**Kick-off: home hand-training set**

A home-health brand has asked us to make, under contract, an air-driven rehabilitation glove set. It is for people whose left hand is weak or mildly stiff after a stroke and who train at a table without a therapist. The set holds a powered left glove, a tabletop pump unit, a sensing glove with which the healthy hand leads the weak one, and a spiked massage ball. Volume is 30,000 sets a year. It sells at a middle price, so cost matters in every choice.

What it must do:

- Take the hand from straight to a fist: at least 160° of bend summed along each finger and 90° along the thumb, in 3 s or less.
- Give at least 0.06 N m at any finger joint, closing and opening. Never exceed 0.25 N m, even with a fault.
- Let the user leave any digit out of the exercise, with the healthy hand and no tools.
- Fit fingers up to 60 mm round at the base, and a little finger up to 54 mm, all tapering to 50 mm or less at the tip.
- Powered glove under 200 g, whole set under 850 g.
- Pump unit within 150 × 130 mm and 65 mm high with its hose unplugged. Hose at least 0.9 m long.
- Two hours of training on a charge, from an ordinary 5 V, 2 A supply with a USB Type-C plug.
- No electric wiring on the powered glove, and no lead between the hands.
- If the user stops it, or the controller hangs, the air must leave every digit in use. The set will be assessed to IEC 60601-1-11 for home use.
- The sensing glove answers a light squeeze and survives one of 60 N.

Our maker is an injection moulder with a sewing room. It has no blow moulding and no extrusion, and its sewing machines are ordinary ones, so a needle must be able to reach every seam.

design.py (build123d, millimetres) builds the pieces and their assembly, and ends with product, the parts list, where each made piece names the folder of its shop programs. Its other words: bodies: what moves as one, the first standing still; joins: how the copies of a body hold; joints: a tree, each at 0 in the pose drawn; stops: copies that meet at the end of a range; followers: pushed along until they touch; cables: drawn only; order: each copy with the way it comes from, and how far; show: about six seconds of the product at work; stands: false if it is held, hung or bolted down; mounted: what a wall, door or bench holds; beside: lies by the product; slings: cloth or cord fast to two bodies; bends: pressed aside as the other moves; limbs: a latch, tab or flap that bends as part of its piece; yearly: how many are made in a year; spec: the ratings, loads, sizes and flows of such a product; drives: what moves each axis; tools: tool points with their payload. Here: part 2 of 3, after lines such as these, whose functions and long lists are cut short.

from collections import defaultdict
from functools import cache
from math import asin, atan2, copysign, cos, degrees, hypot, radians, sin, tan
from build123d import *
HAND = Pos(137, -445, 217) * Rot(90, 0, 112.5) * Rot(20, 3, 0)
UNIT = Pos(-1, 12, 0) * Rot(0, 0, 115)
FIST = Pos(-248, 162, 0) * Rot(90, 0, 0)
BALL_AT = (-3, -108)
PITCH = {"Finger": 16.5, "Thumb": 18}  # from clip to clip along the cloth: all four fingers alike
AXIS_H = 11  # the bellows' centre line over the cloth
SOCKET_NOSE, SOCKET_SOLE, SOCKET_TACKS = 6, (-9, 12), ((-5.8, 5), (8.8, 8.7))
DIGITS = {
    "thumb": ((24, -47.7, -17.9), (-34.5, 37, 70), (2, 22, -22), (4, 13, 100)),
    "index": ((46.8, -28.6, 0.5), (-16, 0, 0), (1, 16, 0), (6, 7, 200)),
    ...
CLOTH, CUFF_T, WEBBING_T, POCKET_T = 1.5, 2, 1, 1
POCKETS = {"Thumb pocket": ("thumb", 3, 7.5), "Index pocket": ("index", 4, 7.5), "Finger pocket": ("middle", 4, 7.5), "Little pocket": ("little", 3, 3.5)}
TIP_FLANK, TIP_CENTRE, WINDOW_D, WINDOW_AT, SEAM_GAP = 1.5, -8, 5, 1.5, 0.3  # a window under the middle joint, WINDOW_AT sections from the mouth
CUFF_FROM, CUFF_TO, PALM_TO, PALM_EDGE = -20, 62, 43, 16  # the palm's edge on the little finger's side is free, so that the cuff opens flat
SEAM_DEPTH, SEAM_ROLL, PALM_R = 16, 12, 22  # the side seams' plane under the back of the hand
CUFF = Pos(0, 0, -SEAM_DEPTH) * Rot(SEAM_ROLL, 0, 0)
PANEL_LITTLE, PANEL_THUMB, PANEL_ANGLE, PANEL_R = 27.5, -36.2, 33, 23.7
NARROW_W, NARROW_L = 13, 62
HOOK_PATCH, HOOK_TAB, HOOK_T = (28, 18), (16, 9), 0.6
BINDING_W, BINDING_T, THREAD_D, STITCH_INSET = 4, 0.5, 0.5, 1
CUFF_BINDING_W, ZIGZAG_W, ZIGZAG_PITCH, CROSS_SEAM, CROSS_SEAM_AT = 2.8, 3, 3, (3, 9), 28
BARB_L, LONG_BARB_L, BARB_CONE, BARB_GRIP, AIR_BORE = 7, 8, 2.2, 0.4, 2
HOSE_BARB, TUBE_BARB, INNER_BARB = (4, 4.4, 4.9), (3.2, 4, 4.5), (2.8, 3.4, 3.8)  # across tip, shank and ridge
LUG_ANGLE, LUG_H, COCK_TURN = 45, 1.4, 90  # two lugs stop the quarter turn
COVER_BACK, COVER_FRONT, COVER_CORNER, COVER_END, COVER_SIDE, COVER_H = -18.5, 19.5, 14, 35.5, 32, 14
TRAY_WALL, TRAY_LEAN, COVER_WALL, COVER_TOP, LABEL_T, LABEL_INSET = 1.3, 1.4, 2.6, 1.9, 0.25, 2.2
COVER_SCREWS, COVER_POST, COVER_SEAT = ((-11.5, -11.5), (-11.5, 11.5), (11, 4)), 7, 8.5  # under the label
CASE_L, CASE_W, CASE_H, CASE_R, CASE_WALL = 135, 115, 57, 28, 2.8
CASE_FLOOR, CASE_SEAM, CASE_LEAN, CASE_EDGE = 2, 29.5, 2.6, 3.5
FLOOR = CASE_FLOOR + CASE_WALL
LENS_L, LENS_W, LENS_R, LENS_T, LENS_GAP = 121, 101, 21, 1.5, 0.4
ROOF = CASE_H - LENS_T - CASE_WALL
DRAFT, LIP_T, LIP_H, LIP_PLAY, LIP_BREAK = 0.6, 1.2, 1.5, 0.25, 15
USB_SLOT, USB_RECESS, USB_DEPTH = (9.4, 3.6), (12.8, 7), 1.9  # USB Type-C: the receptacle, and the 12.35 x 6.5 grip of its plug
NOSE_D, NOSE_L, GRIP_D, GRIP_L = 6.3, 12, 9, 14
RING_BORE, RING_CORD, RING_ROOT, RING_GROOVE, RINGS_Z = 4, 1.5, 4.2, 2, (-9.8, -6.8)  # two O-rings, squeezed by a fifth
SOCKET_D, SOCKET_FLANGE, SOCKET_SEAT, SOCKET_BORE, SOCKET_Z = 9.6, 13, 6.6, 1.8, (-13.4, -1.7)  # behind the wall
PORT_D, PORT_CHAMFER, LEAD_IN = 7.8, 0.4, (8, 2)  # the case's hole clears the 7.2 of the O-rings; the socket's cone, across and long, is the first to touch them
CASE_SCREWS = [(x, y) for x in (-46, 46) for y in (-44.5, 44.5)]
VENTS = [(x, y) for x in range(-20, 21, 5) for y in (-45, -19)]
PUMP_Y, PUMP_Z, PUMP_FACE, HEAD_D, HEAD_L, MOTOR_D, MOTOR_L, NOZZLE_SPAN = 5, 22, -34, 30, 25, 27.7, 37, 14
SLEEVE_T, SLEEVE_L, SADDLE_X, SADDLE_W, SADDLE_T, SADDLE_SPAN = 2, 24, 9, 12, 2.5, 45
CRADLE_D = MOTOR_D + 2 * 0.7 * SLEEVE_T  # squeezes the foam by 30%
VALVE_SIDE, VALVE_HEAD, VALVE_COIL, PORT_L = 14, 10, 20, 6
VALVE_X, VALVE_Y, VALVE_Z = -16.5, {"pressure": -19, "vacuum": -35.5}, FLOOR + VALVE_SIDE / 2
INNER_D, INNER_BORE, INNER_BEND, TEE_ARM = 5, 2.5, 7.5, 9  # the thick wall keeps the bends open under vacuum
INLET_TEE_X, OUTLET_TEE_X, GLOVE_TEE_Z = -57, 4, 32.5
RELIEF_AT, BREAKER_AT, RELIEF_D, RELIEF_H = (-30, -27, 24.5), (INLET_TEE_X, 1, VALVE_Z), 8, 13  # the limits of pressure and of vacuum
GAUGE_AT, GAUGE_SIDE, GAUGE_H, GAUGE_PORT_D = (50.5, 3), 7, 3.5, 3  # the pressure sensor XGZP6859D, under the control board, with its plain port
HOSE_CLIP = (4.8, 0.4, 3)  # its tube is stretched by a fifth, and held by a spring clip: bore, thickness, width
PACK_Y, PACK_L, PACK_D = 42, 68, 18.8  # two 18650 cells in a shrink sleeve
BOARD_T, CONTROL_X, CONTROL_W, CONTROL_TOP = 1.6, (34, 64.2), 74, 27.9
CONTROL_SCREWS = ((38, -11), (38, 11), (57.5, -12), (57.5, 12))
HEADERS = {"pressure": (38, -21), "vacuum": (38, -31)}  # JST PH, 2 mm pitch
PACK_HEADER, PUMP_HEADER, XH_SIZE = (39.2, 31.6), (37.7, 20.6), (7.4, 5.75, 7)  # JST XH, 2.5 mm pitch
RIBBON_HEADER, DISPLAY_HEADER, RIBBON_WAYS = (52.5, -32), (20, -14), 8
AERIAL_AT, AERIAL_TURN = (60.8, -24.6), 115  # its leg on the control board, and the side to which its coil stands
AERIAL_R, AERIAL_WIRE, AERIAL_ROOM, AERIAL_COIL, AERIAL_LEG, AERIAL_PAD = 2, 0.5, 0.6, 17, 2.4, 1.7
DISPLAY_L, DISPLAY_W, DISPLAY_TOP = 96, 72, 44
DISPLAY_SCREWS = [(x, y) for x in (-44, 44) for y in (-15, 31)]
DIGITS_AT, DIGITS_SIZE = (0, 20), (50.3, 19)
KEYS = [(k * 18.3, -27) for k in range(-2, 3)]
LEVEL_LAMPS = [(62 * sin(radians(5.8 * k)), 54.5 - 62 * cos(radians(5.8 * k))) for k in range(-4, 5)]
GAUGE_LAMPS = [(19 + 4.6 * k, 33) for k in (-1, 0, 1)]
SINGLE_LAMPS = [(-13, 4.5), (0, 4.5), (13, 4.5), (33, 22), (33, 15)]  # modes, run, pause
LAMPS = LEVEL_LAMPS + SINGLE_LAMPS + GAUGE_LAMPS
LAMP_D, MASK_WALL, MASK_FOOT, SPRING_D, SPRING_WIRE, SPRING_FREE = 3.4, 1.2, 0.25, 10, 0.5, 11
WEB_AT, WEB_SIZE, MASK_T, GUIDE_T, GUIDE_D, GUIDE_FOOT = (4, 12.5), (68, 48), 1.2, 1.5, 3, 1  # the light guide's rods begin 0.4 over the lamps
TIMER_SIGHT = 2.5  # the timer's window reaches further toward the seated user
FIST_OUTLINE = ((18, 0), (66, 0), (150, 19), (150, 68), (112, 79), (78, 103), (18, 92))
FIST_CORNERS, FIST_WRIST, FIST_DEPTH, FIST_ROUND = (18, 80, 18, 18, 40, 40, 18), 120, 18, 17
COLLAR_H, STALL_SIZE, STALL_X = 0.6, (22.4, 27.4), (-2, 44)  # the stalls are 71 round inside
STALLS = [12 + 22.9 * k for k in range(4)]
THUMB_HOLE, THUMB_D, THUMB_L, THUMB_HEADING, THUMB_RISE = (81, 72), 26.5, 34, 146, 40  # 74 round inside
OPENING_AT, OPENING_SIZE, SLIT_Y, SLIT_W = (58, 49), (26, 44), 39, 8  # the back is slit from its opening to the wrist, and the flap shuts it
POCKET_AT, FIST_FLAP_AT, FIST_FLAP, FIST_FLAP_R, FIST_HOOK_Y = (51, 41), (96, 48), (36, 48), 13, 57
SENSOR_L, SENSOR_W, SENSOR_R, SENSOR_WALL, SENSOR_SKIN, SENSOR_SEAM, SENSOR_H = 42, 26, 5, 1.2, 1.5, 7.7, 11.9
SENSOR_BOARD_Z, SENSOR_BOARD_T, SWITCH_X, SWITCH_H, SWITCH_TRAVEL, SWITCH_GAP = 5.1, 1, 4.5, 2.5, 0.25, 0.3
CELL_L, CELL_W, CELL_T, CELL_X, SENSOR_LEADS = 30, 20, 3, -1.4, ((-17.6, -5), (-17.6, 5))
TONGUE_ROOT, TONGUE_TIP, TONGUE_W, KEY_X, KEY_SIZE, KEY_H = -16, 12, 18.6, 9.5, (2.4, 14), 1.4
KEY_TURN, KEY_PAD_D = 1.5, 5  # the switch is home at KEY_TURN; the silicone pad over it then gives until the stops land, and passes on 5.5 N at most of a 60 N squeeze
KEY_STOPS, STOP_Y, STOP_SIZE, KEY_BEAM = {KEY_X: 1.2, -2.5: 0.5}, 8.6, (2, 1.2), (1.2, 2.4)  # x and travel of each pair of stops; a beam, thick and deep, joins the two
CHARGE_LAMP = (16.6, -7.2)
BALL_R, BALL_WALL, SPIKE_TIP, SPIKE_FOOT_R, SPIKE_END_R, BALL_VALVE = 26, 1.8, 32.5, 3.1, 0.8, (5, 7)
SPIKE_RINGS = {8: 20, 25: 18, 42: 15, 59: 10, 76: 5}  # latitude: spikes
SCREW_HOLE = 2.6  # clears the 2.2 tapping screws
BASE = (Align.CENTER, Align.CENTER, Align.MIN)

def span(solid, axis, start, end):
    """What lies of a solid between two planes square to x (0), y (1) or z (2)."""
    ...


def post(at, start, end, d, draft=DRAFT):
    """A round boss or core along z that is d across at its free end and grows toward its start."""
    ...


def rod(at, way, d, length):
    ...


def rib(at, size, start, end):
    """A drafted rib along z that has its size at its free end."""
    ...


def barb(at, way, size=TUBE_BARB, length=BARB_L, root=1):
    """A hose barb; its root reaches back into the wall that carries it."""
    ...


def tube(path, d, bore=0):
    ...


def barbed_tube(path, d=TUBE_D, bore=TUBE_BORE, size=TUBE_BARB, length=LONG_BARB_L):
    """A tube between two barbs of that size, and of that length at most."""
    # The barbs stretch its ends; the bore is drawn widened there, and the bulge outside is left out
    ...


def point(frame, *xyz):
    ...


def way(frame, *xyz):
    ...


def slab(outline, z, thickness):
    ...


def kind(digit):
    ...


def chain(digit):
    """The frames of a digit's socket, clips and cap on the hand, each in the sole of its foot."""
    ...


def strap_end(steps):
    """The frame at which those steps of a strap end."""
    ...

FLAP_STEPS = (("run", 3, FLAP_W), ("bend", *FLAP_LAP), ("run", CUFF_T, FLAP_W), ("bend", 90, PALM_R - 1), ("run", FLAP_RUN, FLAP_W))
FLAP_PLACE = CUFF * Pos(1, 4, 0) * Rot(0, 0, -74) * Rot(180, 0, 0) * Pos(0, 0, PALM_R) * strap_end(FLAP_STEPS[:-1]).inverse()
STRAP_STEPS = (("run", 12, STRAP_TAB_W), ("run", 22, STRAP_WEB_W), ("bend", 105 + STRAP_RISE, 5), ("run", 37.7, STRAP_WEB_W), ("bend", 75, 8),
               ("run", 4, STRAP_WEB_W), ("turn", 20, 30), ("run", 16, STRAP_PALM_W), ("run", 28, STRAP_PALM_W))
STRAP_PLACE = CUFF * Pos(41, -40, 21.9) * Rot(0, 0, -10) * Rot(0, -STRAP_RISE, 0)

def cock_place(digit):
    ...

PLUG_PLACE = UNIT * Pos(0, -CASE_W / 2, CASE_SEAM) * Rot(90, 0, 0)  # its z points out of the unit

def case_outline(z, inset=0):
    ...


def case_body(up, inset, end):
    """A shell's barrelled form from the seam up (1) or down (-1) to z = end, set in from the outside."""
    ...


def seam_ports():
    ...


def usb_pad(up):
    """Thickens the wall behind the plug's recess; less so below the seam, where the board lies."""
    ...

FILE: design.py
def lip_breaks(width):
    """Where the seam's lip stops for the two ports."""
    return [Solid.make_box(width, width, 3, Plane((x - width / 2, y - width / 2, CASE_SEAM))) for x, y in ((0, -CASE_W / 2), (CASE_L / 2, 0))]


def screw_wells():
    return [post(at, 0, CASE_SEAM - 4, 6.4) for at in CASE_SCREWS]


def vent_slots():
    with BuildPart() as slots:
        with BuildSketch():
            with Locations(*VENTS):
                SlotOverall(9, 2, rotation=90)
        extrude(amount=FLOOR + 0.5)
    return slots.solids()


SADDLE_SCREWS = [(SADDLE_X, PUMP_Y + side * SADDLE_SPAN / 2) for side in (-1, 1)]
SOCKET_RIB_Y = -CASE_W / 2 + CASE_WALL + 3.2


@cache
def make_lower_shell():
    sunk, board = FLOOR - 0.5, CONTROL_TOP - BOARD_T
    with BuildPart() as shell:
        add(case_body(-1, 0, CASE_FLOOR))
        extrude(case_outline(CASE_SEAM, CASE_WALL - LIP_T), amount=LIP_H)
        add(case_body(-1, CASE_WALL, FLOOR), mode=Mode.SUBTRACT)
        extrude(case_outline(CASE_SEAM, CASE_WALL), amount=LIP_H, mode=Mode.SUBTRACT)
        add(lip_breaks(LIP_BREAK), mode=Mode.SUBTRACT)
        add([post(at, sunk, CASE_SEAM - 2, 9.6) for at in CASE_SCREWS] + [usb_pad(-1)])
        add([post(at, sunk, board, 4.4) for at in CONTROL_SCREWS] + [post(at, sunk, PUMP_Z, 5.6) for at in SADDLE_SCREWS])
        for x, length, top in ((SADDLE_X - 10, 30, PUMP_Z - 8), (SADDLE_X, SADDLE_SPAN - 4, PUMP_Z - 2), (SADDLE_X + 10, 30, PUMP_Z - 8)):  # cradles of the pump; the middle one ties the posts
            add(rib((x, PUMP_Y), (1.3, length), sunk, top) - rod((x - 5, PUMP_Y, PUMP_Z), (1, 0, 0), CRADLE_D, 10))
        guide = VALVE_SIDE / 2 + 0.9
        for y, thickness in ((VALVE_Y["pressure"] + guide, 1.3), (sum(VALVE_Y.values()) / 2, 1.7), (VALVE_Y["vacuum"] - guide, 1.3)):  # guides of the solenoid valves
            add(rib((VALVE_X - 14, y), (8, thickness), sunk, FLOOR + 6))
        for side in (-1, 1):  # T-shaped ribs round the battery
            x, y = side * (PACK_L / 2 + 1.1), PACK_Y - PACK_D / 2 - 1.1
            add([rib((side * 23, y), (12, 1.3), sunk, FLOOR + 16), rib((side * 23, y - 3), (1.3, 6), sunk, FLOOR + 15),
                 rib((x, PACK_Y + 2), (1.3, 8), sunk, FLOOR + 16), rib((x + side * 3.5, PACK_Y + 2), (7, 1.3), sunk, FLOOR + 15)])
        add(rib((0, SOCKET_RIB_Y), (SOCKET_FLANGE + 5, 1.4), FLOOR - 1, CASE_SEAM))  # backs the air socket's flange, with two webs behind it
        add([rib((side * 7.5, SOCKET_RIB_Y + 5), (1.3, 10), sunk, CASE_SEAM - 1) for side in (-1, 1)])
        add(screw_wells() + seam_ports() + vent_slots(), mode=Mode.SUBTRACT)
        for at in CASE_SCREWS:
            add([rod((*at, 0), (0, 0, 1), 3.3, CASE_SEAM), rod((*at, 0), (0, 0, 1), 10.3, CASE_FLOOR + 1)], mode=Mode.SUBTRACT)
        add([rod((*at, board), (0, 0, -1), 1.7, 8) for at in CONTROL_SCREWS] + [post(at, PUMP_Z, FLOOR + 2, 2.1, 0.5) for at in SADDLE_SCREWS], mode=Mode.SUBTRACT)
    return shell.part


def boss_cores():
    return [post(at, CASE_H, CASE_SEAM + 9, 3.4) for at in CASE_SCREWS]


def roof_windows():
    with BuildPart() as windows:
        with BuildSketch(Plane.XY.offset(ROOF - 0.5)):
            with Locations((DIGITS_AT[0], DIGITS_AT[1] - TIMER_SIGHT / 2)):
                RectangleRounded(DIGITS_SIZE[0] - 1, DIGITS_SIZE[1] - 1 + TIMER_SIGHT, 1.5)
            with Locations(*LAMPS):
                Circle(LAMP_D / 2)
        extrude(amount=CASE_H - ROOF)
    return windows.solids()


@cache
def make_upper_shell():
    with BuildPart() as shell:
        add(case_body(1, 0, CASE_H))
        add(case_body(1, CASE_WALL, ROOF), mode=Mode.SUBTRACT)
        add(slab(case_outline(0, CASE_WALL - LIP_T - LIP_PLAY), CASE_SEAM, LIP_H + LIP_PLAY).cut(*lip_breaks(LIP_BREAK - 2 * LIP_PLAY)), mode=Mode.SUBTRACT)
        with BuildSketch(Plane.XY.offset(CASE_H)):
            RectangleRounded(LENS_L + 2 * LENS_GAP, LENS_W + 2 * LENS_GAP, LENS_R + LENS_GAP)
        extrude(amount=-LENS_T, mode=Mode.SUBTRACT)
        add([post(at, ROOF + 0.5, CASE_SEAM - 2, 6.2) for at in CASE_SCREWS] + [post(at, ROOF + 0.5, DISPLAY_TOP, 4.8) for at in DISPLAY_SCREWS])
        add([rib((x, PACK_Y + 1), (1.3, 10), ROOF + 0.5, FLOOR + 2 * PACK_D + 0.3) for x in (-22, 22)])  # keep the battery down
        add(usb_pad(1))
        add(boss_cores() + seam_ports() + roof_windows(), mode=Mode.SUBTRACT)
        add([rod((*at, CASE_SEAM - 2), (0, 0, 1), 2.3, 12) for at in CASE_SCREWS] + [rod((*at, DISPLAY_TOP), (0, 0, 1), 1.7, 8) for at in DISPLAY_SCREWS], mode=Mode.SUBTRACT)
    return shell.part


@cache
def make_lens():
    with BuildPart() as lens:
        with BuildSketch():
            RectangleRounded(LENS_L, LENS_W, LENS_R)
        extrude(amount=LENS_T)
    return lens.part


PANEL_H = ROOF - DISPLAY_TOP
MASK_H = PANEL_H - GUIDE_T


def timer_frame(z, thickness):
    """The web of the light mask and of the light guide."""
    with BuildSketch() as web:
        with Locations(WEB_AT):
            RectangleRounded(*WEB_SIZE, 4)
        with Locations(DIGITS_AT):
            Rectangle(DIGITS_SIZE[0] + 0.6, DIGITS_SIZE[1] + 0.6, mode=Mode.SUBTRACT)
    return slab(web.sketch, z, thickness)


@cache
def make_light_guide():
    """A clear rod from each lamp up to the lens, where its frosted end spreads the light to all sides. Their web is glued under the roof; z = 0 is the board's face."""
    with BuildPart() as guide:
        add(timer_frame(MASK_H, GUIDE_T))
        add([post(at, MASK_H + GUIDE_T / 2, end, GUIDE_D) for at in LAMPS for end in (GUIDE_FOOT, PANEL_H + CASE_WALL - 0.1)])
        rims = guide.edges().filter_by(GeomType.CIRCLE).group_by(Axis.Z)
        chamfer(rims[0] + rims[-1], 0.3)
    return guide.part


@cache
def make_light_mask():
    """A well round each lamp and its rod, on one web that is glued under the light guide; z = 0 is the board's face."""
    well = LAMP_D + 2 * MASK_WALL
    with BuildPart() as mask:
        add(timer_frame(MASK_H - MASK_T, MASK_T))
        add([post(at, MASK_H - 1, MASK_FOOT, well) for at in SINGLE_LAMPS])
        for row in (Edge.make_three_point_arc(*LEVEL_LAMPS[::4]), Edge.make_line(*GAUGE_LAMPS[::2])):
            for z, more in ((MASK_H - 1, 0.2), (MASK_FOOT, 0)):
                with BuildSketch(Plane.XY.offset(z)):
                    SlotArc(row, well + more)
            loft(ruled=True)
        add([post(at, -0.1, MASK_H + 0.1, LAMP_D) for at in LAMPS], mode=Mode.SUBTRACT)
    return mask.part


@cache
def make_touch_spring():
    # The room that the coil takes; its tail, which is soldered through the board, is left out
    with BuildPart() as spring:
        Cylinder(SPRING_D / 2, PANEL_H, align=BASE)
        Cylinder(SPRING_D / 2 - SPRING_WIRE, PANEL_H, align=BASE, mode=Mode.SUBTRACT)
    return spring.part


@cache
def make_aerial():
    # The room that the coil takes, on its leg and the solder round that; the tail in the board is left out
    with BuildPart() as aerial:
        with Locations((AERIAL_R, 0, AERIAL_LEG)):
            Cylinder(AERIAL_R + AERIAL_ROOM / 2, AERIAL_COIL, align=BASE)
            Cylinder(AERIAL_R - AERIAL_ROOM / 2, AERIAL_COIL, align=BASE, mode=Mode.SUBTRACT)
        Cylinder(AERIAL_WIRE / 2, AERIAL_LEG, align=BASE)
        Cone(AERIAL_PAD / 2, AERIAL_WIRE / 2, AERIAL_PAD / 2, align=BASE)
    return aerial.part


def bare_board(at, size, radius, thickness, holes=()):
    with BuildPart() as board:
        with BuildSketch():
            with Locations(at):
                RectangleRounded(*size, radius)
            for hole in holes:
                with Locations(hole):
                    Circle(SCREW_HOLE / 2, mode=Mode.SUBTRACT)
        extrude(amount=thickness)
    return board.part


DISPLAY_BOARD = (0, 0), (DISPLAY_L, DISPLAY_W), 3, BOARD_T, DISPLAY_SCREWS
CONTROL_BOARD = (sum(CONTROL_X) / 2, 0), (CONTROL_X[1] - CONTROL_X[0], CONTROL_W), 5, BOARD_T, CONTROL_SCREWS
SENSOR_BOARD = (0, 0), (SENSOR_L - 2 * SENSOR_WALL - 0.6, SENSOR_W - 2 * SENSOR_WALL - 0.6), SENSOR_R - SENSOR_WALL, SENSOR_BOARD_T, ()


@cache
def make_display_board():
    return bare_board(*DISPLAY_BOARD)


@cache
def make_control_board():
    return bare_board(*CONTROL_BOARD)


@cache
def make_header(ways):
    """JST PH top-entry header, with the slot that keys its plug."""
    with BuildPart() as header:
        Box(2 * ways + 1.9, 4.5, 6, align=BASE)
        with Locations((0, 0, 1.5)):
            Box(2 * ways + 0.9, 3.5, 5, align=BASE, mode=Mode.SUBTRACT)
        with Locations((0, -2, 2.5)):
            Box(2 * ways - 2.4, 1, 5, align=BASE, mode=Mode.SUBTRACT)
    return header.part


@cache
def make_lead_plug(ways):
    """JST PH housing; z = 0 is the board's face."""
    with BuildPart() as plug:
        with Locations((0, 0, 1.5)):
            Box(2 * ways + 0.94, 3.54, 4.5, align=BASE)
        with Locations((0, 0, 6)):
            Box(2 * ways + 1.8, 4.4, 2, align=BASE)
        with Locations((0, -1.9, 2.8)):
            Box(2 * ways - 2.6, 0.6, 3.2, align=BASE)
    return plug.part


@cache
def make_power_header():
    """JST XH top-entry header, with the slot that keys its plug."""
    length, width, height = XH_SIZE
    with BuildPart() as header:
        Box(length, width, height, align=BASE)
        with Locations((0, 0, 2)):
            Box(length - 1.6, width - 1.6, height, align=BASE, mode=Mode.SUBTRACT)
        with Locations((0, -width / 2, 3)):
            Box(3.6, 2, height, align=BASE, mode=Mode.SUBTRACT)
    return header.part


@cache
def make_power_plug():
    """JST XH housing; z = 0 is the board's face."""
    length, width, height = XH_SIZE
    with BuildPart() as plug:
        with Locations((0, 0, 2)):
            Box(length - 1.56, width - 1.56, height, align=BASE)
        with Locations((0, 0, height + 2)):
            Box(length, width - 1, 0.8, align=BASE)
        with Locations((0, 0.6 - width / 2, 3.3)):
            Box(3.4, 0.8, height - 3, align=BASE)
    return plug.part


@cache
def make_air_socket():
    """Along z, which points out of the unit; z = 0 is the wall's outer face."""
    flange, (end, mouth) = -CASE_WALL - 0.5, SOCKET_Z
    with BuildPart() as socket:
        with BuildSketch(Plane.XZ):
            Polygon((0, mouth), (0, end), (SOCKET_D / 2, end), (SOCKET_D / 2, flange - 1.6), (SOCKET_FLANGE / 2, flange - 1.6), (SOCKET_FLANGE / 2, flange), (SOCKET_D / 2, flange), (SOCKET_D / 2, mouth), align=None)
        revolve(axis=Axis.Z)
        add(barb((0, 0, end), (0, 0, -1), INNER_BARB, PORT_L - 1))
        add(rod((0, 0, 0), (0, 0, -1), SOCKET_SEAT, NOSE_L), mode=Mode.SUBTRACT)  # the plug stops on its floor
        add(Solid.make_cone(LEAD_IN[0] / 2, SOCKET_SEAT / 2, LEAD_IN[1], Plane((0, 0, mouth), z_dir=(0, 0, -1))), mode=Mode.SUBTRACT)  # leads the O-rings in
        add(rod((0, 0, 0), (0, 0, -1), SOCKET_BORE, 30), mode=Mode.SUBTRACT)
    return socket.part


@cache
def make_pump():
    """Along x from the head's face; the lower nozzle sucks and the upper one blows."""
    with BuildPart() as pump:
        add(rod((0, 0, 0), (1, 0, 0), HEAD_D, HEAD_L))
        add(rod((HEAD_L, 0, 0), (1, 0, 0), MOTOR_D, MOTOR_L))
        fillet(pump.edges().filter_by(GeomType.CIRCLE).group_by(Axis.X)[-1] + pump.edges().filter_by(GeomType.CIRCLE).group_by(Axis.X)[0], 1)
        for x in (4, 8, 12):  # joints of valve plate, diaphragm and crankcase
            add(rod((x, 0, 0), (1, 0, 0), HEAD_D + 1, 0.5) - rod((x, 0, 0), (1, 0, 0), HEAD_D - 0.8, 0.5), mode=Mode.SUBTRACT)
        add(rod((HEAD_L + MOTOR_L, 0, 0), (1, 0, 0), 9, 2))
        for side in (-1, 1):
            add(barb((0, 0, side * NOZZLE_SPAN / 2), (-1, 0, 0), INNER_BARB, PORT_L + 1))
            add(rod((2, 0, side * NOZZLE_SPAN / 2), (-1, 0, 0), AIR_BORE, 12), mode=Mode.SUBTRACT)
            with Locations((HEAD_L + MOTOR_L + 1.5, side * 9, 0)):
                Box(3, 0.5, 2.8)  # solder tags
    return pump.part


@cache
def make_pump_sleeve():
    return tube(Edge.make_line((-SLEEVE_L / 2, 0, 0), (SLEEVE_L / 2, 0, 0)), MOTOR_D + 2 * SLEEVE_T, MOTOR_D)


@cache
def make_pump_saddle():
    crown = CRADLE_D / 2 + SADDLE_T
    with BuildPart() as saddle:
        add(rod((-SADDLE_W, 0, 0), (1, 0, 0), 2 * crown, 2 * SADDLE_W))
        add(rib((0, 0), (SADDLE_W - 1, SADDLE_SPAN), 0, crown + 1), mode=Mode.INTERSECT)
        with BuildSketch():
            RectangleRounded(SADDLE_W, SADDLE_SPAN + 8, 3)
        extrude(amount=SADDLE_T)
        add(rod((-SADDLE_W, 0, 0), (1, 0, 0), CRADLE_D, 2 * SADDLE_W), mode=Mode.SUBTRACT)
        with Locations((0, -SADDLE_SPAN / 2), (0, SADDLE_SPAN / 2)):
            Hole(1.6)
    return saddle.part


@cache
def make_solenoid_valve():
    """The common port points up; the port at -x is shut and the one at +x open without current."""
    back = VALVE_HEAD / 2 + VALVE_COIL
    with BuildPart() as valve:
        Box(VALVE_HEAD, VALVE_SIDE, VALVE_SIDE)
        fillet(valve.edges().filter_by(Axis.X), 2)
        with Locations((back - VALVE_COIL / 2, 0, 0)):
            Box(VALVE_COIL, VALVE_SIDE, VALVE_SIDE)
            Box(VALVE_COIL - 2.4, VALVE_SIDE - 2.4, VALVE_SIDE, mode=Mode.SUBTRACT)
        add(rod((VALVE_HEAD / 2, 0, 0), (1, 0, 0), VALVE_SIDE - 3, VALVE_COIL))
        for at, out in (((-VALVE_HEAD / 2, 0, 0), (-1, 0, 0)), ((back, 0, 0), (1, 0, 0)), ((0, 0, VALVE_SIDE / 2), (0, 0, 1))):
            add(barb(at, out, INNER_BARB, PORT_L))
            add(rod(at, out, AIR_BORE, PORT_L), mode=Mode.SUBTRACT)
    return valve.part


@cache
def make_tee():
    with BuildPart() as tee:
        arms = (-1, 0, 0), (1, 0, 0), (0, 0, 1)
        for out in arms:
            add([barb((0, 0, 0), out, INNER_BARB, TEE_ARM, 0), rod((0, 0, 0), out, INNER_D - 0.2 * out[2], TEE_ARM - PORT_L)])
        add([rod((0, 0, 0), out, AIR_BORE - 0.2 * out[2], TEE_ARM) for out in arms], mode=Mode.SUBTRACT)
    return tee.part


@cache
def make_relief_valve():
    """The air runs through along x; the sprung disc in its dome, which lets air out at the top, or in for vacuum, is not drawn."""
    with BuildPart() as valve:
        add(rod((0, 0, -RELIEF_D / 2), (0, 0, 1), RELIEF_D, RELIEF_H))
        fillet(valve.edges().filter_by(GeomType.CIRCLE), 0.8)
        add([barb((side * RELIEF_D / 2, 0, 0), (side, 0, 0), INNER_BARB, PORT_L) for side in (-1, 1)])
        add([rod((-RELIEF_H, 0, 0), (1, 0, 0), AIR_BORE, 2 * RELIEF_H), rod((0, 0, RELIEF_H - RELIEF_D / 2), (0, 0, -1), AIR_BORE, 2)], mode=Mode.SUBTRACT)
    return valve.part


@cache
def make_pressure_sensor():
    with BuildPart() as sensor:
        Box(GAUGE_SIDE, GAUGE_SIDE, GAUGE_H, align=BASE)
        add(rod((0, 0, GAUGE_H), (0, 0, 1), GAUGE_PORT_D, PORT_L))
        chamfer(sensor.faces().sort_by(Axis.Z)[-1].edges(), 0.3)
        add(rod((0, 0, GAUGE_H), (0, 0, 1), 1, PORT_L), mode=Mode.SUBTRACT)
    return sensor.part


@cache
def make_hose_clip():
    """A spring band along z, which opens when its two ears are pinched."""
    bore, thickness, width = HOSE_CLIP
    with BuildPart() as clip:
        with BuildSketch():
            Circle(bore / 2 + thickness)
            with PolarLocations(bore / 2, 2, -35, 140):
                Rectangle(width, thickness, align=(Align.MIN, Align.CENTER))
            Circle(bore / 2, mode=Mode.SUBTRACT)
        extrude(amount=width / 2, both=True)
    return clip.part


TEE_SEAT, BLOWS, SUCKS = TEE_ARM - PORT_L, PUMP_Z + NOZZLE_SPAN / 2, PUMP_Z - NOZZLE_SPAN / 2
GLOVE_Y, ROOM_Y, SHUT_PORT, OPEN_PORT = VALVE_Y["pressure"], VALVE_Y["vacuum"], VALVE_X + VALVE_HEAD / 2, VALVE_X - VALVE_HEAD / 2 - VALVE_COIL
OUTLET_TURN, FEED_TURN, SENSOR_DROP, SENSOR_RUN, INLET_TURNS, INLET_LOOP = -50, 21.5, 18.5, 8, (-52, -37), 35
INNER_TUBES = {
    # The pump's inlet reaches, past the vacuum breaker, the port of each valve that is open without current
    "inlet": ((PUMP_FACE, PUMP_Y, SUCKS), (INLET_TURNS[0], PUMP_Y, SUCKS), (INLET_TURNS[1], INLET_LOOP, VALVE_Z), (INLET_TEE_X, INLET_LOOP, VALVE_Z), (INLET_TEE_X, BREAKER_AT[1] + RELIEF_D / 2, VALVE_Z)),
    "breaker": ((INLET_TEE_X, BREAKER_AT[1] - RELIEF_D / 2, VALVE_Z), (INLET_TEE_X, GLOVE_Y + TEE_SEAT, VALVE_Z)),
    "vacuum": ((INLET_TEE_X + TEE_SEAT, GLOVE_Y, VALVE_Z), (OPEN_PORT, GLOVE_Y, VALVE_Z)),
    "intake": ((INLET_TEE_X, GLOVE_Y - TEE_SEAT, VALVE_Z), (INLET_TEE_X, ROOM_Y, VALVE_Z), (OPEN_PORT, ROOM_Y, VALVE_Z)),
    # Its outlet reaches, past the relief valve, the ports that are shut
    "outlet": ((PUMP_FACE, PUMP_Y, BLOWS), (OUTLET_TURN, PUMP_Y, BLOWS), (OUTLET_TURN, *RELIEF_AT[1:]), (RELIEF_AT[0] - RELIEF_D / 2, *RELIEF_AT[1:])),
    "feed": ((RELIEF_AT[0] + RELIEF_D / 2, *RELIEF_AT[1:]), (FEED_TURN, *RELIEF_AT[1:]), (FEED_TURN, ROOM_Y, VALVE_Z), (OUTLET_TEE_X + TEE_SEAT, ROOM_Y, VALVE_Z)),
    "pressure": ((OUTLET_TEE_X, ROOM_Y + TEE_SEAT, VALVE_Z), (OUTLET_TEE_X, GLOVE_Y, VALVE_Z), (SHUT_PORT, GLOVE_Y, VALVE_Z)),
    "exhaust": ((OUTLET_TEE_X - TEE_SEAT, ROOM_Y, VALVE_Z), (SHUT_PORT, ROOM_Y, VALVE_Z)),
    # The pressure valve's common port leads to the glove and the sensor; the vacuum valve's is open to the room
    "glove": ((VALVE_X, GLOVE_Y, VALVE_Z + VALVE_SIDE / 2), (VALVE_X, GLOVE_Y, GLOVE_TEE_Z), (-TEE_SEAT, GLOVE_Y, GLOVE_TEE_Z)),
    "socket": ((0, GLOVE_Y - TEE_SEAT, GLOVE_TEE_Z), (0, -29.5, GLOVE_TEE_Z), (0, -37.6, CASE_SEAM), (0, -CASE_W / 2 - SOCKET_Z[0], CASE_SEAM)),
    "sensor": ((TEE_SEAT, GLOVE_Y, GLOVE_TEE_Z), (SENSOR_DROP, GLOVE_Y, GLOVE_TEE_Z), (SENSOR_DROP, GLOVE_Y, SENSOR_RUN), (GAUGE_AT[0], GLOVE_Y, SENSOR_RUN),
               (*GAUGE_AT, SENSOR_RUN), (*GAUGE_AT, CONTROL_TOP - BOARD_T - GAUGE_H)),
}


@cache
def make_inner_tube(name):
    corners = INNER_TUBES[name]
    with BuildLine() as path:
        FilletPolyline(*corners, radius=INNER_BEND) if len(corners) > 2 else Line(*corners)
    return barbed_tube(path.wire(), INNER_D, INNER_BORE, INNER_BARB, PORT_L + 1)


@cache
def make_battery():
    with BuildPart() as pack:
        with BuildSketch(Plane.YZ):
            with Locations((0, PACK_D)):
                SlotOverall(2 * PACK_D, PACK_D, rotation=90)
        extrude(amount=PACK_L / 2, both=True)
        fillet(pack.faces().filter_by(Axis.X).edges(), 1.5)
    return pack.part


@cache
def make_tapping_screw(d, length):
    with BuildPart() as screw:
        with BuildSketch(Plane.XZ):
            Polygon((0, -length), (0.1 * d, -length), (d / 2, 0.8 * d - length), (d / 2, 0), (0.95 * d, 0), (0.95 * d, 0.48 * d), (0.62 * d, 0.83 * d), (0, 0.83 * d), align=None)
        revolve(axis=Axis.Z)
        with Locations((0, 0, 0.45 * d)):
            for turn in (0, 90):
                Box(d, 0.22 * d, d, rotation=(0, 0, turn), align=BASE, mode=Mode.SUBTRACT)
    return screw.part


@cache
def make_foot():
    with BuildPart() as foot:
        Cone(4.2, 5, 3, align=(Align.CENTER, Align.CENTER, Align.MAX))
    return foot.part


# ======== Sensing glove

def fist_pillow(up, depth, skirt=0):
    with BuildPart() as pillow:
        with BuildSketch(Plane.XY.offset(-up * skirt)) as outline:
            Polygon(*FIST_OUTLINE, align=None)
            for corner, radius in zip(FIST_OUTLINE, FIST_CORNERS):
                fillet(outline.vertices().sort_by_distance((*corner, 0))[0], radius)
            if depth:
                offset(amount=-depth)
        extrude(amount=up * (skirt + FIST_DEPTH - depth))
        fillet(pillow.faces().sort_by(Axis.Z)[-1 if up > 0 else 0].edges(), FIST_ROUND - depth)
    return pillow.part


def fist_form(up, depth, past=0):
    """The palm (1) or the back (-1) with its half of the finger stalls and the hem round its opening, at a depth under the cloth's outer face."""
    width, height = (size - 2 * depth for size in STALL_SIZE)
    with BuildPart() as form:
        add(fist_pillow(up, depth, past))
        with BuildSketch(Plane.YZ.offset(STALL_X[1])):
            with Locations(*[(y, -up * past) for y in STALLS]):
                SlotOverall(height + 2 * past, width, rotation=90)
        extrude(amount=STALL_X[0] - STALL_X[1] - past)
        with BuildSketch(Plane.XY.offset(up * FIST_DEPTH / 2)):
            if up > 0:
                with Locations(THUMB_HOLE):
                    Ellipse(THUMB_D / 2 / sin(radians(THUMB_RISE)) - depth, THUMB_D / 2 - depth, rotation=THUMB_HEADING)
            else:
                with Locations(OPENING_AT):
                    SlotOverall(OPENING_SIZE[1] - 2 * depth, OPENING_SIZE[0] - 2 * depth, rotation=90)
                with Locations((OPENING_AT[0], SLIT_Y)):
                    Rectangle(FIST_WRIST + SLIT_W - OPENING_AT[0], SLIT_W - 2 * depth, align=(Align.MIN, Align.CENTER))
        extrude(amount=up * (FIST_DEPTH / 2 + COLLAR_H + past))
        split(bisect_by=Plane((0, 0, -up * past), z_dir=(0, 0, up)))
    return form.part


def fist_half(up):
    with BuildPart() as half:
        add(fist_form(up, 0))
        add(fist_form(up, CLOTH, 1), mode=Mode.SUBTRACT)
        split(bisect_by=Plane.YZ.offset(FIST_WRIST), keep=Keep.BOTTOM)
    return half.part


@cache
def make_sensing_palm():
    return fist_half(1)


@cache
def make_sensing_back():
    return fist_half(-1)

@cache
def make_wrist_binding():
    with BuildPart() as tape:
        for up in (1, -1):
            add(span(fist_pillow(up, -BINDING_T) - fist_pillow(up, 0, 1), 0, FIST_WRIST - BINDING_W, FIST_WRIST))
        with Locations((FIST_WRIST, SLIT_Y, -FIST_DEPTH)):
            Box(4 * BINDING_W, SLIT_W, BINDING_W, mode=Mode.SUBTRACT)
    return tape.part


@cache
def make_opening_binding():
    with BuildPart() as tape:
        with BuildSketch(Plane.XY.offset(-FIST_DEPTH)):
            with Locations(OPENING_AT):
                for more, mode in ((2 * BINDING_W, Mode.ADD), (0, Mode.SUBTRACT)):
                    SlotOverall(OPENING_SIZE[1] + more, OPENING_SIZE[0] + more, rotation=90, mode=mode)
            with Locations((OPENING_AT[0], SLIT_Y)):
                Rectangle(OPENING_SIZE[0], SLIT_W, align=(Align.MIN, Align.CENTER), mode=Mode.SUBTRACT)
        extrude(amount=-BINDING_T)
    return tape.part


@cache
def make_thumb_stall():
    """A tube along z whose foot is cut to the palm's slant; the seam lies on its short side."""
    with BuildPart() as mandrel:
        Cylinder(THUMB_D / 2 - CLOTH, 2 * THUMB_L)
        split(bisect_by=Plane.XY.rotated((0, THUMB_RISE - 90, 0)))
        Box(THUMB_D, SEAM_GAP, 2 * THUMB_L, align=(Align.MIN, Align.CENTER, Align.CENTER), mode=Mode.SUBTRACT)
    with BuildPart() as stall:
        thicken(mandrel.faces().filter_by(GeomType.CYLINDER), amount=CLOTH)
    return stall.part


def pocket_form(grow, skirt=0):
    with BuildPart() as pocket:
        with BuildSketch(Plane.XY.offset(-skirt)):
            RectangleRounded(SENSOR_L + 0.4 + 2 * grow, SENSOR_W + 0.4 + 2 * grow, SENSOR_R + grow)
        extrude(amount=skirt + SENSOR_H + KEY_H + 0.1 + grow)
        fillet(pocket.faces().sort_by(Axis.Z)[-1].edges(), 1 + grow)
    return pocket.part


@cache
def make_sensor_pocket():
    with BuildPart() as pocket:
        add(pocket_form(CLOTH))
        add(pocket_form(0), mode=Mode.SUBTRACT)
        split(bisect_by=Plane.YZ.offset(SENSOR_L / 2 - 1.5), keep=Keep.BOTTOM)  # open where the charging plug goes in; the cloth reaches round the corners and keeps the sensor in
    return pocket.part


@cache
def make_sensing_flap():
    with BuildPart() as flap:
        with BuildSketch():
            RectangleRounded(*FIST_FLAP, FIST_FLAP_R)
        extrude(amount=CLOTH)
    return flap.part


def sensor_outline(z, inset=0):
    with BuildSketch(Plane.XY.offset(z)) as outline:
        RectangleRounded(SENSOR_L - 2 * inset, SENSOR_W - 2 * inset, SENSOR_R - inset)
    return outline.sketch


def sensor_port():
    with BuildPart() as usb:
        with BuildSketch(Plane((SENSOR_L / 2 - 3, 0, SENSOR_SEAM), x_dir=(0, 1, 0), z_dir=(1, 0, 0))):
            RectangleRounded(*USB_SLOT, 0.8)
            with Locations((CHARGE_LAMP[1], 0)):
                Circle(0.9)
        extrude(amount=4)
    return usb.part


@cache
def make_sensor_base():
    with BuildPart() as base:
        extrude(sensor_outline(SENSOR_SEAM), amount=-SENSOR_SEAM, taper=1)
        extrude(sensor_outline(SENSOR_SEAM, SENSOR_WALL), amount=SENSOR_SKIN - SENSOR_SEAM, taper=1, mode=Mode.SUBTRACT)
        for x in (-13, *KEY_STOPS):  # ledges for the board, under what bears on it
            add([rib((x, side * (SENSOR_W / 2 - 1.5)), (1, 1.6), 1, SENSOR_BOARD_Z) for side in (-1, 1)])
        add(sensor_port(), mode=Mode.SUBTRACT)
    return base.part


@cache
def make_sensor_lid():
    board = SENSOR_BOARD_Z + SENSOR_BOARD_T
    with BuildPart() as lid:
        extrude(sensor_outline(SENSOR_SEAM), amount=SENSOR_H - SENSOR_SEAM, taper=1)
        fillet(lid.faces().sort_by(Axis.Z)[-1].edges(), 1.2)
        extrude(sensor_outline(SENSOR_SEAM, SENSOR_WALL), amount=SENSOR_H - SENSOR_SEAM - SENSOR_SKIN, taper=1, mode=Mode.SUBTRACT)
        with BuildSketch(Plane.XY.offset(SENSOR_H)):  # frees a tongue that gives under the fingers
            with Locations((TONGUE_TIP - SENSOR_L / 2, 0)):
                RectangleRounded(SENSOR_L + 2, TONGUE_W + 2, 1.2)
                RectangleRounded(SENSOR_L, TONGUE_W, 0.5, mode=Mode.SUBTRACT)
            split(bisect_by=Plane.YZ.offset(TONGUE_ROOT))
        extrude(amount=-2, mode=Mode.SUBTRACT)
        add(rib((KEY_X, 0), KEY_SIZE, SENSOR_H - 0.5, SENSOR_H + KEY_H))
        for x, travel in KEY_STOPS.items():  # the stops land on the board beside its ledges, and the beams keep the tongue from sagging between them
            add([rib((x, side * STOP_Y), STOP_SIZE, SENSOR_H - 0.8, board + travel) for side in (-1, 1)])
            add(rib((x, 0), (KEY_BEAM[0], 2 * STOP_Y), SENSOR_H - 0.8, SENSOR_H - SENSOR_SKIN - KEY_BEAM[1]))
        for x in (-13, 13):  # locate the lid and keep the board down
            add([rib((x, side * (SENSOR_W / 2 - SENSOR_WALL - 0.75)), (3, 1.2), SENSOR_H - 0.8, board) for side in (-1, 1)])
            with Locations(*[(x, side * (SENSOR_W / 2 - SENSOR_WALL), SENSOR_SEAM) for side in (-1, 1)]):
                Box(3, 0.8, SENSOR_H - SENSOR_SEAM - 1.2, align=BASE)
        add(sensor_port(), mode=Mode.SUBTRACT)
    return lid.part


@cache
def make_key_pad():
    """Hangs under the tongue, whose lower face is z = 0."""
    with BuildPart() as pad:
        Cylinder(KEY_PAD_D / 2, SENSOR_H - SENSOR_SKIN - SENSOR_BOARD_Z - SENSOR_BOARD_T - SWITCH_H - SWITCH_GAP, align=(Align.CENTER, Align.CENTER, Align.MAX))
    return pad.part


@cache
def make_sensor_board():
    return bare_board(*SENSOR_BOARD)


@cache
def make_switch_body():
    with BuildPart() as body:
        Box(4.2, 3.2, 1.7, align=BASE)
        add(rod((0, 0, 1 - SWITCH_TRAVEL), (0, 0, 1), 2.3, 1), mode=Mode.SUBTRACT)
    return body.part


@cache
def make_switch_button():
    with BuildPart() as button:
        add(rod((0, 0, 1), (0, 0, 1), 2.2, SWITCH_H - 1))
    return button.part


@cache
def make_sensor_cell():
    with BuildPart() as cell:
        Box(CELL_L, CELL_W, CELL_T, align=BASE)
        fillet(cell.edges().filter_by(Axis.X), 0.9)
    return cell.part


# ======== Ball

def spike_ways():
    return [Vector(1, 0, 0).rotate(Axis.Y, -latitude).rotate(Axis.Z, (k + 0.5 * (ring % 2) + 0.25) * 360 / count).rotate(Axis.X, half)
            for half in (0, 180) for ring, (latitude, count) in enumerate(SPIKE_RINGS.items()) for k in range(count)]


@cache
def make_ball():
    foot, (valve_d, valve_l) = BALL_R - 0.6, BALL_VALVE
    with BuildPart() as ball:
        Sphere(BALL_R)
        add([Solid.make_cone(SPIKE_FOOT_R, SPIKE_END_R, SPIKE_TIP - foot, Plane(out * foot, z_dir=out)) for out in spike_ways()])
        Sphere(BALL_R - BALL_WALL, mode=Mode.SUBTRACT)
        add(rod((0, 0, -BALL_R - 0.2), (0, 0, 1), valve_d, valve_l))  # the valve lies underneath
        add(rod((0, 0, 0), (0, 0, -1), 0.8, SPIKE_TIP), mode=Mode.SUBTRACT)
    return ball.part


# ======== Copies, bodies, joins and order of assembly

places, bodies, joins, joints, stops, drives, slings, order, cables = defaultdict(list), {"hand": []}, [], [], [], [], [], [], []


def put(piece, at, body="hand"):
    places[piece].append(at)
    bodies.setdefault(body, []).append(copy := f"{piece}-{len(places[piece])}")
    return copy


def fit(copies, frame=None, out=(0, 0, 1), travel=30):
    """A step of the order: the copies come from a direction of that frame."""
    copies = [copies] if isinstance(copies, str) else copies
    return {"put": copies, "from": tuple(way(frame, *out)), "travel": travel} if frame else {"put": copies}


def join(how, copy, *others):
    joins.extend([copy, other, how] for other in others)


def hooked(strap, piece, *frames, trim=()):
    """Sews hook tape on a strap before it is fitted; each frame's z points into the strap. trim: (piece, frame) of what is sewn on its outside. Gives the name of the group."""
    tapes = [(put(piece, at), at, -1) for at in frames] + [(put(name, at), at, 1) for name, at in trim]
    join("sew", strap, *(tape for tape, _, _ in tapes))
    order.append({"group": strap, "steps": [fit(strap), *(fit(tape, at, (0, 0, side), 5) for tape, at, side in tapes)]})
    return "@" + strap


# The cuff is sewn along the thumb's side only, and opens flat. The flap is sewn to its back, crosses the open side and hooks on the palm, for wrists of 150 to 195 round.
cuff, palm, panel = put("Cuff back", HAND * CUFF), put("Cuff palm", HAND * CUFF), put("Back panel", HAND)
flap, broad = put("Wrist flap", HAND * FLAP_PLACE), put("Broad strap", HAND * STRAP_PLACE)
narrow_at = [HAND * CUFF * Pos(20, -12, -PALM_R - CUFF_T - CLOTH * (2 + k)) * Rot(0, 0, turn) for k, turn in enumerate((20, -28))]
narrow = [put("Narrow strap", at) for at in narrow_at]
join("sew", cuff, palm, panel, broad, flap)
join("sew", narrow[0], broad, narrow[1])
zigzag, cuff_binding = put("Zigzag stitch", HAND * Pos(CUFF_TO, PANEL_THUMB, 0)), put("Cuff binding", HAND * CUFF)
join("sew", zigzag, cuff, panel)
join("sew", cuff_binding, cuff, palm)
order += [fit(cuff), fit(palm, HAND * CUFF, (0, 0, -1)), fit(cuff_binding, HAND, (-1, 0, 0), 8), fit(panel, HAND, (1, 0, 0)), fit(zigzag, HAND, travel=5)]
STITCHED = Pos(0, 0, CLOTH - THREAD_D / 2)
flap_end, broad_end = HAND * FLAP_PLACE * strap_end(FLAP_STEPS), HAND * STRAP_PLACE * strap_end(STRAP_STEPS) * Pos(-8, 0, 0)
straps = [fit(hooked(flap, "Hook patch", flap_end, trim=[("Flap binding", HAND * FLAP_PLACE * Pos(0, 0, CUFF_T))]), HAND * CUFF, (0, 1, -0.1)),
          fit(hooked(broad, "Hook patch", broad_end, trim=[("Patch stitch", broad_end * STITCHED), ("Tab stitch", HAND * STRAP_PLACE * Pos(5, 0, 0) * STITCHED),
                                                           ("Cross stitch", HAND * STRAP_PLACE * Pos(CROSS_SEAM_AT, 0, 0) * STITCHED)]), HAND * CUFF * Rot(0, 0, -10), (1, 0, -0.01), 100)]
for copy, at in zip(narrow, narrow_at):
    ends = [at * Pos(side * (NARROW_L / 2 - 10), 0, CLOTH) * Rot(180, 0, 0) for side in (-1, 1)]
    straps.append(fit(hooked(copy, "Hook tab", *ends, trim=[("Tab stitch", end * STITCHED) for end in ends]), HAND * CUFF, (0, 0, -1)))
order += straps

# The digits bend in their strips, 11 mm under the bellows' centre line; each section has one hinge there
# Glove and hose hold 77 ml open and 97 ml closed; on its straight curve the pump takes them from one rated pressure to the other in 1.9 s, either way.
STROKE_SECONDS = 2
POCKET_OF = {"ring": "Finger pocket", **{digit: name for name, (digit, _, _) in POCKETS.items()}}
flexures, tips, sockets, bends = {}, {}, {}, []
for digit, (_, _, (fixed, aside, _), (free, bend, full)) in DIGITS.items():
    frames, pitch, share = [HAND * frame for frame in chain(digit)], PITCH[kind(digit)], round(full / free, 1)
    links = ["hand"] * (fixed + 1) + [f"{digit} link {n + 1}" for n in range(free)]
    feet = [put(piece, at, link) for piece, at, link in zip(["Base socket", *["Clip"] * (fixed + free - 1), "Tip cap"], frames, links)]
    bellows = [put(f"Bellows {abs(aside)}", frames[k] * Pos(SOCKET_NOSE * (k == 0), 0, AXIS_H) * Rot(copysign(90, aside), 0, 0)) for k in range(fixed)]
    strip, flexures[digit] = [put(f"{digit.title()} strip tail", HAND)], []
    join("sew", strip[0], cuff, *{"thumb": [palm], "little": []}.get(digit, [panel]), *feet[:fixed + 1])
    for k in range(fixed, fixed + free):
        name = f"{digit} {k - fixed + 1}"
        bellows.append(put(f"Bellows {bend}", frames[k] * Pos(0, 0, AXIS_H), links[k]))
        strip.append(put(f"Strip {bend}", frames[k], links[k]))
        join("sew", strip[-1], feet[k], feet[k + 1])
        slings.append([strip[-1], links[k], links[k + 1]])
        joints.append({"name": name, "type": "hinge", "on": links[k], "moves": links[k + 1], "at": tuple(point(frames[k], pitch / 2, 0, 0)), "axis": tuple(way(frames[k], 0, 1, 0)),
                       "range": [-bend, share - bend], "flexes": bellows[k]})
        drives.append({"joint": name, "by": [bellows[k], feet[k + 1]], "rated": 0.085, "peak": 0.13, "speed": share / STROKE_SECONDS})
        flexures[digit].append((name, bend, share))
    strip.append(put("Strip tip", frames[-1], links[-1]))
    mouth = -1 - POCKETS[POCKET_OF[digit]][1]
    pocket = put(POCKET_OF[digit], frames[mouth], links[-1])
    slings.append([pocket, links[mouth + 1], links[-1]])
    bends += [[pocket, clip] for clip in feet[mouth:-1]]  # the clips over the pocket bend it with them
    join("sew", strip[-1], feet[-1], pocket)
    join("sew", strip[mouth + 1], pocket)
    join("weld", bellows[0], feet[0])
    join("weld", bellows[-1], feet[-1])
    for k, clip in enumerate(feet[1:-1]):
        join("press", clip, *bellows[k:k + 2])
    sockets[digit], tips[digit] = feet[0], (feet[-1], frames[-1])
    # The tube is drawn through its clips, which stand in a comb. Its two ends are then welded in the open, and the actuator is tested under water before it is sewn on.
    order += [{"group": digit, "steps": [fit(feet[1:-1]), *({"put": [copy], "in_place": "threaded"} for copy in bellows), fit(feet[0], frames[0], (-1, 0, 0), 8), fit(feet[-1], frames[-1], (1, 0, 0), 12)]},
              *(fit(copy, at) for copy, at in zip(strip, frames[fixed - 1:])), fit(pocket, frames[-2], (0, 0, -1), 15), fit("@" + digit, frames[len(frames) // 2])]

# Cocks and manifold
tray, distributor, lid, cover = (put(piece, HAND) for piece in ("Manifold tray", "Distributor", "Distributor lid", "Manifold cover"))
label = put("Label", HAND * Pos(0, 0, COVER_H - LABEL_T))
cover_screws = [put("Small screw", HAND * Pos(*at, COVER_SEAT)) for at in COVER_SCREWS]
branches = {digit: put(f"{digit.title()} branch", HAND) for digit in DIGITS}
hose, air_plug = put("Hose", Location()), put("Air plug", PLUG_PLACE)
rings = [put("Plug ring", PLUG_PLACE * Pos(0, 0, z)) for z in RINGS_Z]
join("weld", distributor, lid)
join("press", distributor, hose, *branches.values())
join("press", air_plug, hose, *rings)
join("clamp", cover, hose, branches["thumb"])  # against the tray's ribs, which relieves the barbs
join("glue", label, cover)
join("sew", tray, cuff)
manifold = [fit(distributor), fit(lid, HAND), *(fit(branches[digit], HAND, (-1 if digit == "thumb" else 1, 0, 0), 8) for digit in DIGITS), fit(hose, HAND, (-1, 0, 0), 8),
            fit(air_plug, PLUG_PLACE, (0, 0, -1), 12), *(fit(ring, PLUG_PLACE, (0, 0, -1), 10) for ring in rings[::-1]), fit(tray, HAND, (0, 0, -1), 12)]
cock_plugs = []
for digit in DIGITS:
    at = HAND * cock_place(digit)
    barrel, liner, plug = put("Cock body", at), put("Cock liner", at), put("Cock plug", at, f"{digit} handle")
    link = put(f"{digit.title()} link" if digit in ("thumb", "middle") else "Short link", at)
    join("press", barrel, liner, branches[digit], link)
    join("press", link, sockets[digit])
    join("snap", plug, barrel)
    joints.append({"name": f"{digit} cock", "type": "hinge", "on": "hand", "moves": f"{digit} handle", "at": tuple(at.position), "axis": tuple(way(at, 0, 0, 1)),
                   "range": [0, COCK_TURN], "holds_by": [plug, liner]})
    stops += [{"joint": f"{digit} cock", "at": end, "between": [plug, barrel]} for end in (0, COCK_TURN)]
    manifold += [fit(barrel, at, (1, 0, 0), 6), fit(liner, at, travel=12), fit(link, at, (1, 0, 0), 6)]
    cock_plugs.append(fit(plug, at, travel=20))
order += [{"group": "manifold", "steps": manifold}, fit("@manifold", HAND, (-1, 0, 0), 60), fit(cover, HAND), fit(cover_screws, HAND, travel=12), fit(label, HAND), *cock_plugs]

# The pump unit. With current in the pressure valve the pump blows into the glove, and with current in the vacuum valve it draws the air out.
# Without current, glove and room meet in the inlet's tee, clear of the pump's check valves, so that pressure and vacuum both vent.
lower, upper, lens = put("Lower shell", UNIT), put("Upper shell", UNIT), put("Lens", UNIT * Pos(0, 0, CASE_H - LENS_T))
pump, sleeve, saddle = (put(piece, UNIT * Pos(x, PUMP_Y, PUMP_Z)) for piece, x in (("Pump", PUMP_FACE), ("Pump sleeve", SADDLE_X), ("Pump saddle", SADDLE_X)))
saddle_screws = [put("Case screw", UNIT * Pos(*at, PUMP_Z + SADDLE_T)) for at in SADDLE_SCREWS]
valves = {name: put("Solenoid valve", UNIT * Pos(VALVE_X, y, VALVE_Z) * Rot(0, 0, 180)) for name, y in VALVE_Y.items()}
inlet_tee, outlet_tee, glove_tee = (put("Tee", UNIT * Pos(*at) * Rot(0, 0, turn) * Rot(90, 0, 0)) for at, turn in
                                    (((INLET_TEE_X, GLOVE_Y, VALVE_Z), 90), ((OUTLET_TEE_X, ROOM_Y, VALVE_Z), 180), ((0, GLOVE_Y, GLOVE_TEE_Z), 0)))
relief, gauge = put("Relief valve", UNIT * Pos(*RELIEF_AT)), put("Pressure sensor", UNIT * Pos(*GAUGE_AT, CONTROL_TOP - BOARD_T) * Rot(180, 0, 0))
breaker, hose_clip = put("Vacuum breaker", UNIT * Pos(*BREAKER_AT) * Rot(0, 0, 90)), put("Hose clip", UNIT * Pos(*GAUGE_AT, CONTROL_TOP - BOARD_T - GAUGE_H - PORT_L / 2))
air_socket, battery = put("Air socket", PLUG_PLACE), put("Battery", UNIT * Pos(0, PACK_Y, FLOOR))
lines = {name: put(f"{name.title()} tube", UNIT) for name in INNER_TUBES}
control, display = put("Control board", UNIT * Pos(0, 0, CONTROL_TOP - BOARD_T)), put("Display board", UNIT * Pos(0, 0, DISPLAY_TOP - BOARD_T))
aerial = put("Aerial", UNIT * Pos(*AERIAL_AT, CONTROL_TOP) * Rot(0, 0, AERIAL_TURN))
control_screws = [put("Small screw", UNIT * Pos(*at, CONTROL_TOP)) for at in CONTROL_SCREWS]
display_screws = [put("Small screw", UNIT * Pos(*at, DISPLAY_TOP - BOARD_T) * Rot(180, 0, 0)) for at in DISPLAY_SCREWS]
case_screws = [put("Case screw", UNIT * Pos(*at, CASE_SEAM - 4) * Rot(180, 0, 0)) for at in CASE_SCREWS]
feet = [put("Foot", UNIT * Pos(*at, CASE_FLOOR + 1)) for at in CASE_SCREWS]
mask, guide = (put(piece, UNIT * Pos(0, 0, DISPLAY_TOP)) for piece in ("Light mask", "Light guide"))
springs = [put("Touch spring", UNIT * Pos(*at, DISPLAY_TOP)) for at in KEYS]
headers, lead_plugs = ([put(f"{kind} {part}", UNIT * Pos(*at, CONTROL_TOP) * Rot(0, 0, 90)) for kind, at in (("Power", PACK_HEADER), ("Power", PUMP_HEADER), *(("Lead", at) for at in HEADERS.values()))]
                       for part in ("header", "plug"))
ribbon_ends = UNIT * Pos(*RIBBON_HEADER, CONTROL_TOP), UNIT * Pos(*DISPLAY_HEADER, DISPLAY_TOP - BOARD_T) * Rot(180, 0, 0)
ribbon_headers, ribbon_plugs = ([put(piece, at) for at in ribbon_ends] for piece in ("Ribbon header", "Ribbon plug"))
join("glue", lower, battery, *valves.values(), *feet)  # by double-sided foam tape, which peels off; its thickness is left out
join("glue", upper, lens, guide)
join("glue", guide, mask)
join("press", sleeve, pump)
join("clamp", saddle, sleeve)
join("clamp", hose_clip, lines["sensor"])
for name, ends in {"inlet": (pump, breaker), "breaker": (breaker, inlet_tee), "vacuum": (inlet_tee, valves["pressure"]), "intake": (inlet_tee, valves["vacuum"]),
                   "outlet": (pump, relief), "feed": (relief, outlet_tee), "pressure": (outlet_tee, valves["pressure"]), "exhaust": (outlet_tee, valves["vacuum"]),
                   "glove": (valves["pressure"], glove_tee), "socket": (glove_tee, air_socket), "sensor": (glove_tee, gauge)}.items():
    join("press", lines[name], *ends)
join("press", air_socket, *rings)  # the user pulls the plug out again: the O-rings hold it by friction
join("solder", control, *headers, ribbon_headers[0], gauge, aerial)
join("solder", display, *springs, ribbon_headers[1])
for plug, header in zip(lead_plugs + ribbon_plugs, headers + ribbon_headers):  # friction locks that come apart by hand
    join("press", plug, header)
DOWN, RIGHT, LEFT, FRONT, REAR = (0, 0, -1), (1, 0, 0), (-1, 0, 0), (0, -1, 0), (0, 1, 0)
order += [
    {"group": "pump", "steps": [fit(pump), fit(sleeve, UNIT, RIGHT, 40)]},
    {"group": "outlet line", "steps": [fit(outlet_tee), fit(lines["pressure"], UNIT, REAR, 8), fit(lines["exhaust"], UNIT, LEFT, 8), fit(lines["feed"], UNIT, RIGHT, 8), fit(relief, UNIT, LEFT, 8)]},
    {"group": "valves", "steps": [fit(inlet_tee), fit(lines["vacuum"], UNIT, RIGHT, 8), fit(lines["intake"], UNIT, FRONT, 8), fit(list(valves.values()), UNIT, RIGHT, 8), fit("@outlet line", UNIT, RIGHT, 8),
                                  fit(lines["breaker"], UNIT, REAR, 8), fit(breaker, UNIT, REAR, 8)]},
    # The sensor's tube is pushed on and clipped in the open; the board then goes into the shell together with the glove's line
    {"group": "sensor line", "steps": [fit(lines["sensor"]), fit(hose_clip, UNIT, travel=8)]},
    {"group": "control", "steps": [fit(control), fit(gauge, UNIT, DOWN, 10), fit([*headers, ribbon_headers[0], aerial], UNIT, travel=10), fit("@sensor line", UNIT, DOWN, 10)]},
    {"group": "glove line", "steps": [fit(glove_tee), fit(lines["glove"], UNIT, LEFT, 8), fit(lines["socket"], UNIT, FRONT, 8), fit(air_socket, PLUG_PLACE, travel=8), fit("@control", UNIT, RIGHT, 8)]},
    {"group": "display", "steps": [fit(display), fit(ribbon_headers[1], UNIT, DOWN, 10), fit(ribbon_plugs[1], UNIT, DOWN, 10), fit(springs, UNIT, travel=10)]},
    {"group": "top", "steps": [fit(upper), fit(guide, UNIT, DOWN), fit(mask, UNIT, DOWN), fit("@display", UNIT, DOWN), fit(display_screws, UNIT, DOWN), fit(lens, UNIT, travel=10)]},
    {"group": "unit", "steps": [fit(lower), fit("@valves", UNIT), fit("@pump", UNIT), fit(saddle, UNIT), fit(saddle_screws, UNIT), fit(lines["inlet"], UNIT, LEFT, 8),
                                fit(lines["outlet"], UNIT, LEFT, 8), fit(battery, UNIT), fit("@glove line", UNIT), fit(control_screws, UNIT), fit([*lead_plugs, ribbon_plugs[0]], UNIT, travel=10),
                                fit("@top", UNIT), fit(case_screws, UNIT, DOWN, 40), fit(feet, UNIT, DOWN, 8)]},
    fit("@unit", PLUG_PLACE, DOWN, 15),
]

# The sensing glove and the ball
SENSOR = FIST * Pos(*POCKET_AT, FIST_DEPTH) * Rot(0, 0, -90)  # across the palm, under the fingertips, with its charging port toward the little finger
fist_back, fist_palm, pocket = put("Sensing back", FIST), put("Sensing palm", FIST), put("Sensor pocket", SENSOR)
thumb_stall = put("Thumb stall", FIST * Pos(*THUMB_HOLE, FIST_DEPTH + COLLAR_H) * Rot(0, 0, THUMB_HEADING) * Rot(0, 90 - THUMB_RISE, 0))
FIST_FLAP_PLACE = FIST * Pos(*FIST_FLAP_AT, -FIST_DEPTH - HOOK_T / 2) * Rot(0, 180, 0)  # sewn on the little finger's side of the slit, hooked on the thumb's
fist_flap, wrist_binding, opening_binding = put("Sensing flap", FIST_FLAP_PLACE), put("Wrist binding", FIST), put("Opening binding", FIST)
sensor_base, sensor_lid = put("Sensor base", SENSOR), put("Sensor lid", SENSOR)
sensor_cell, sensor_board = put("Sensor cell", SENSOR * Pos(CELL_X, 0, SENSOR_SKIN)), put("Sensor board", SENSOR * Pos(0, 0, SENSOR_BOARD_Z))
BALL = Pos(*BALL_AT, SPIKE_TIP * sin(radians(max(SPIKE_RINGS))) + SPIKE_END_R * cos(radians(max(SPIKE_RINGS))))
ball = put("Ball", BALL)
SWITCH = SENSOR * Pos(SWITCH_X, 0, SENSOR_BOARD_Z + SENSOR_BOARD_T)
switch, button = put("Switch body", SWITCH), put("Switch button", SWITCH, "button")
joints.append({"name": "palm switch", "type": "slide", "on": "hand", "moves": "button", "at": tuple(SWITCH.position), "axis": tuple(way(SWITCH, *DOWN)), "range": [0, SWITCH_TRAVEL]})
key_pad = put("Key pad", SENSOR * Pos(SWITCH_X, 0, SENSOR_H - SENSOR_SKIN))
join("glue", key_pad, sensor_lid)
join("solder", switch, sensor_board)
join("sew", fist_palm, fist_back, pocket, thumb_stall, wrist_binding)
join("sew", fist_back, fist_flap, wrist_binding, opening_binding)
join("weld", sensor_lid, sensor_base)  # ultrasonic; a worn-out sensor is changed whole
join("glue", sensor_cell, sensor_base)
fist_flap_group = hooked(fist_flap, "Hook patch", FIST_FLAP_PLACE * Pos(0, FIST_HOOK_Y - FIST_FLAP_AT[1], 0), trim=[("Tab binding", FIST_FLAP_PLACE * Pos(0, 0, CLOTH))])
order += [
    {"group": "transmitter", "steps": [fit(sensor_board), fit([switch, button], SENSOR, travel=5)]},
    {"group": "key", "steps": [fit(sensor_lid), fit(key_pad, SENSOR, DOWN, 8)]},
    {"group": "sensor", "steps": [fit(sensor_base), fit(sensor_cell, SENSOR, travel=10), fit("@transmitter", SENSOR, travel=10), fit("@key", SENSOR, travel=10)]},
    {"group": "sensing glove", "steps": [fit(fist_palm), fit("@sensor", SENSOR), fit(pocket, SENSOR), fit(thumb_stall, FIST), fit(fist_back, FIST, DOWN), fit(wrist_binding, FIST, RIGHT, 8),
                                         fit(opening_binding, FIST, DOWN, 8), fit(fist_flap_group, FIST, DOWN)]},
    fit("@sensing glove", UNIT, travel=120), fit(ball, BALL, travel=70),
]


def lead(colour, first, out, *between, last, into=DOWN, d=1.2, frame=UNIT):
    """A wire from a terminal to a plug or a board."""
    ends = [["hand", tuple(point(frame, *at)), tuple(way(frame, *heading))] for at, heading in ((first, out), *between, (last, into))]
    cables.append({"d": d, "finish": f"{colour} plastic", "through": ends})
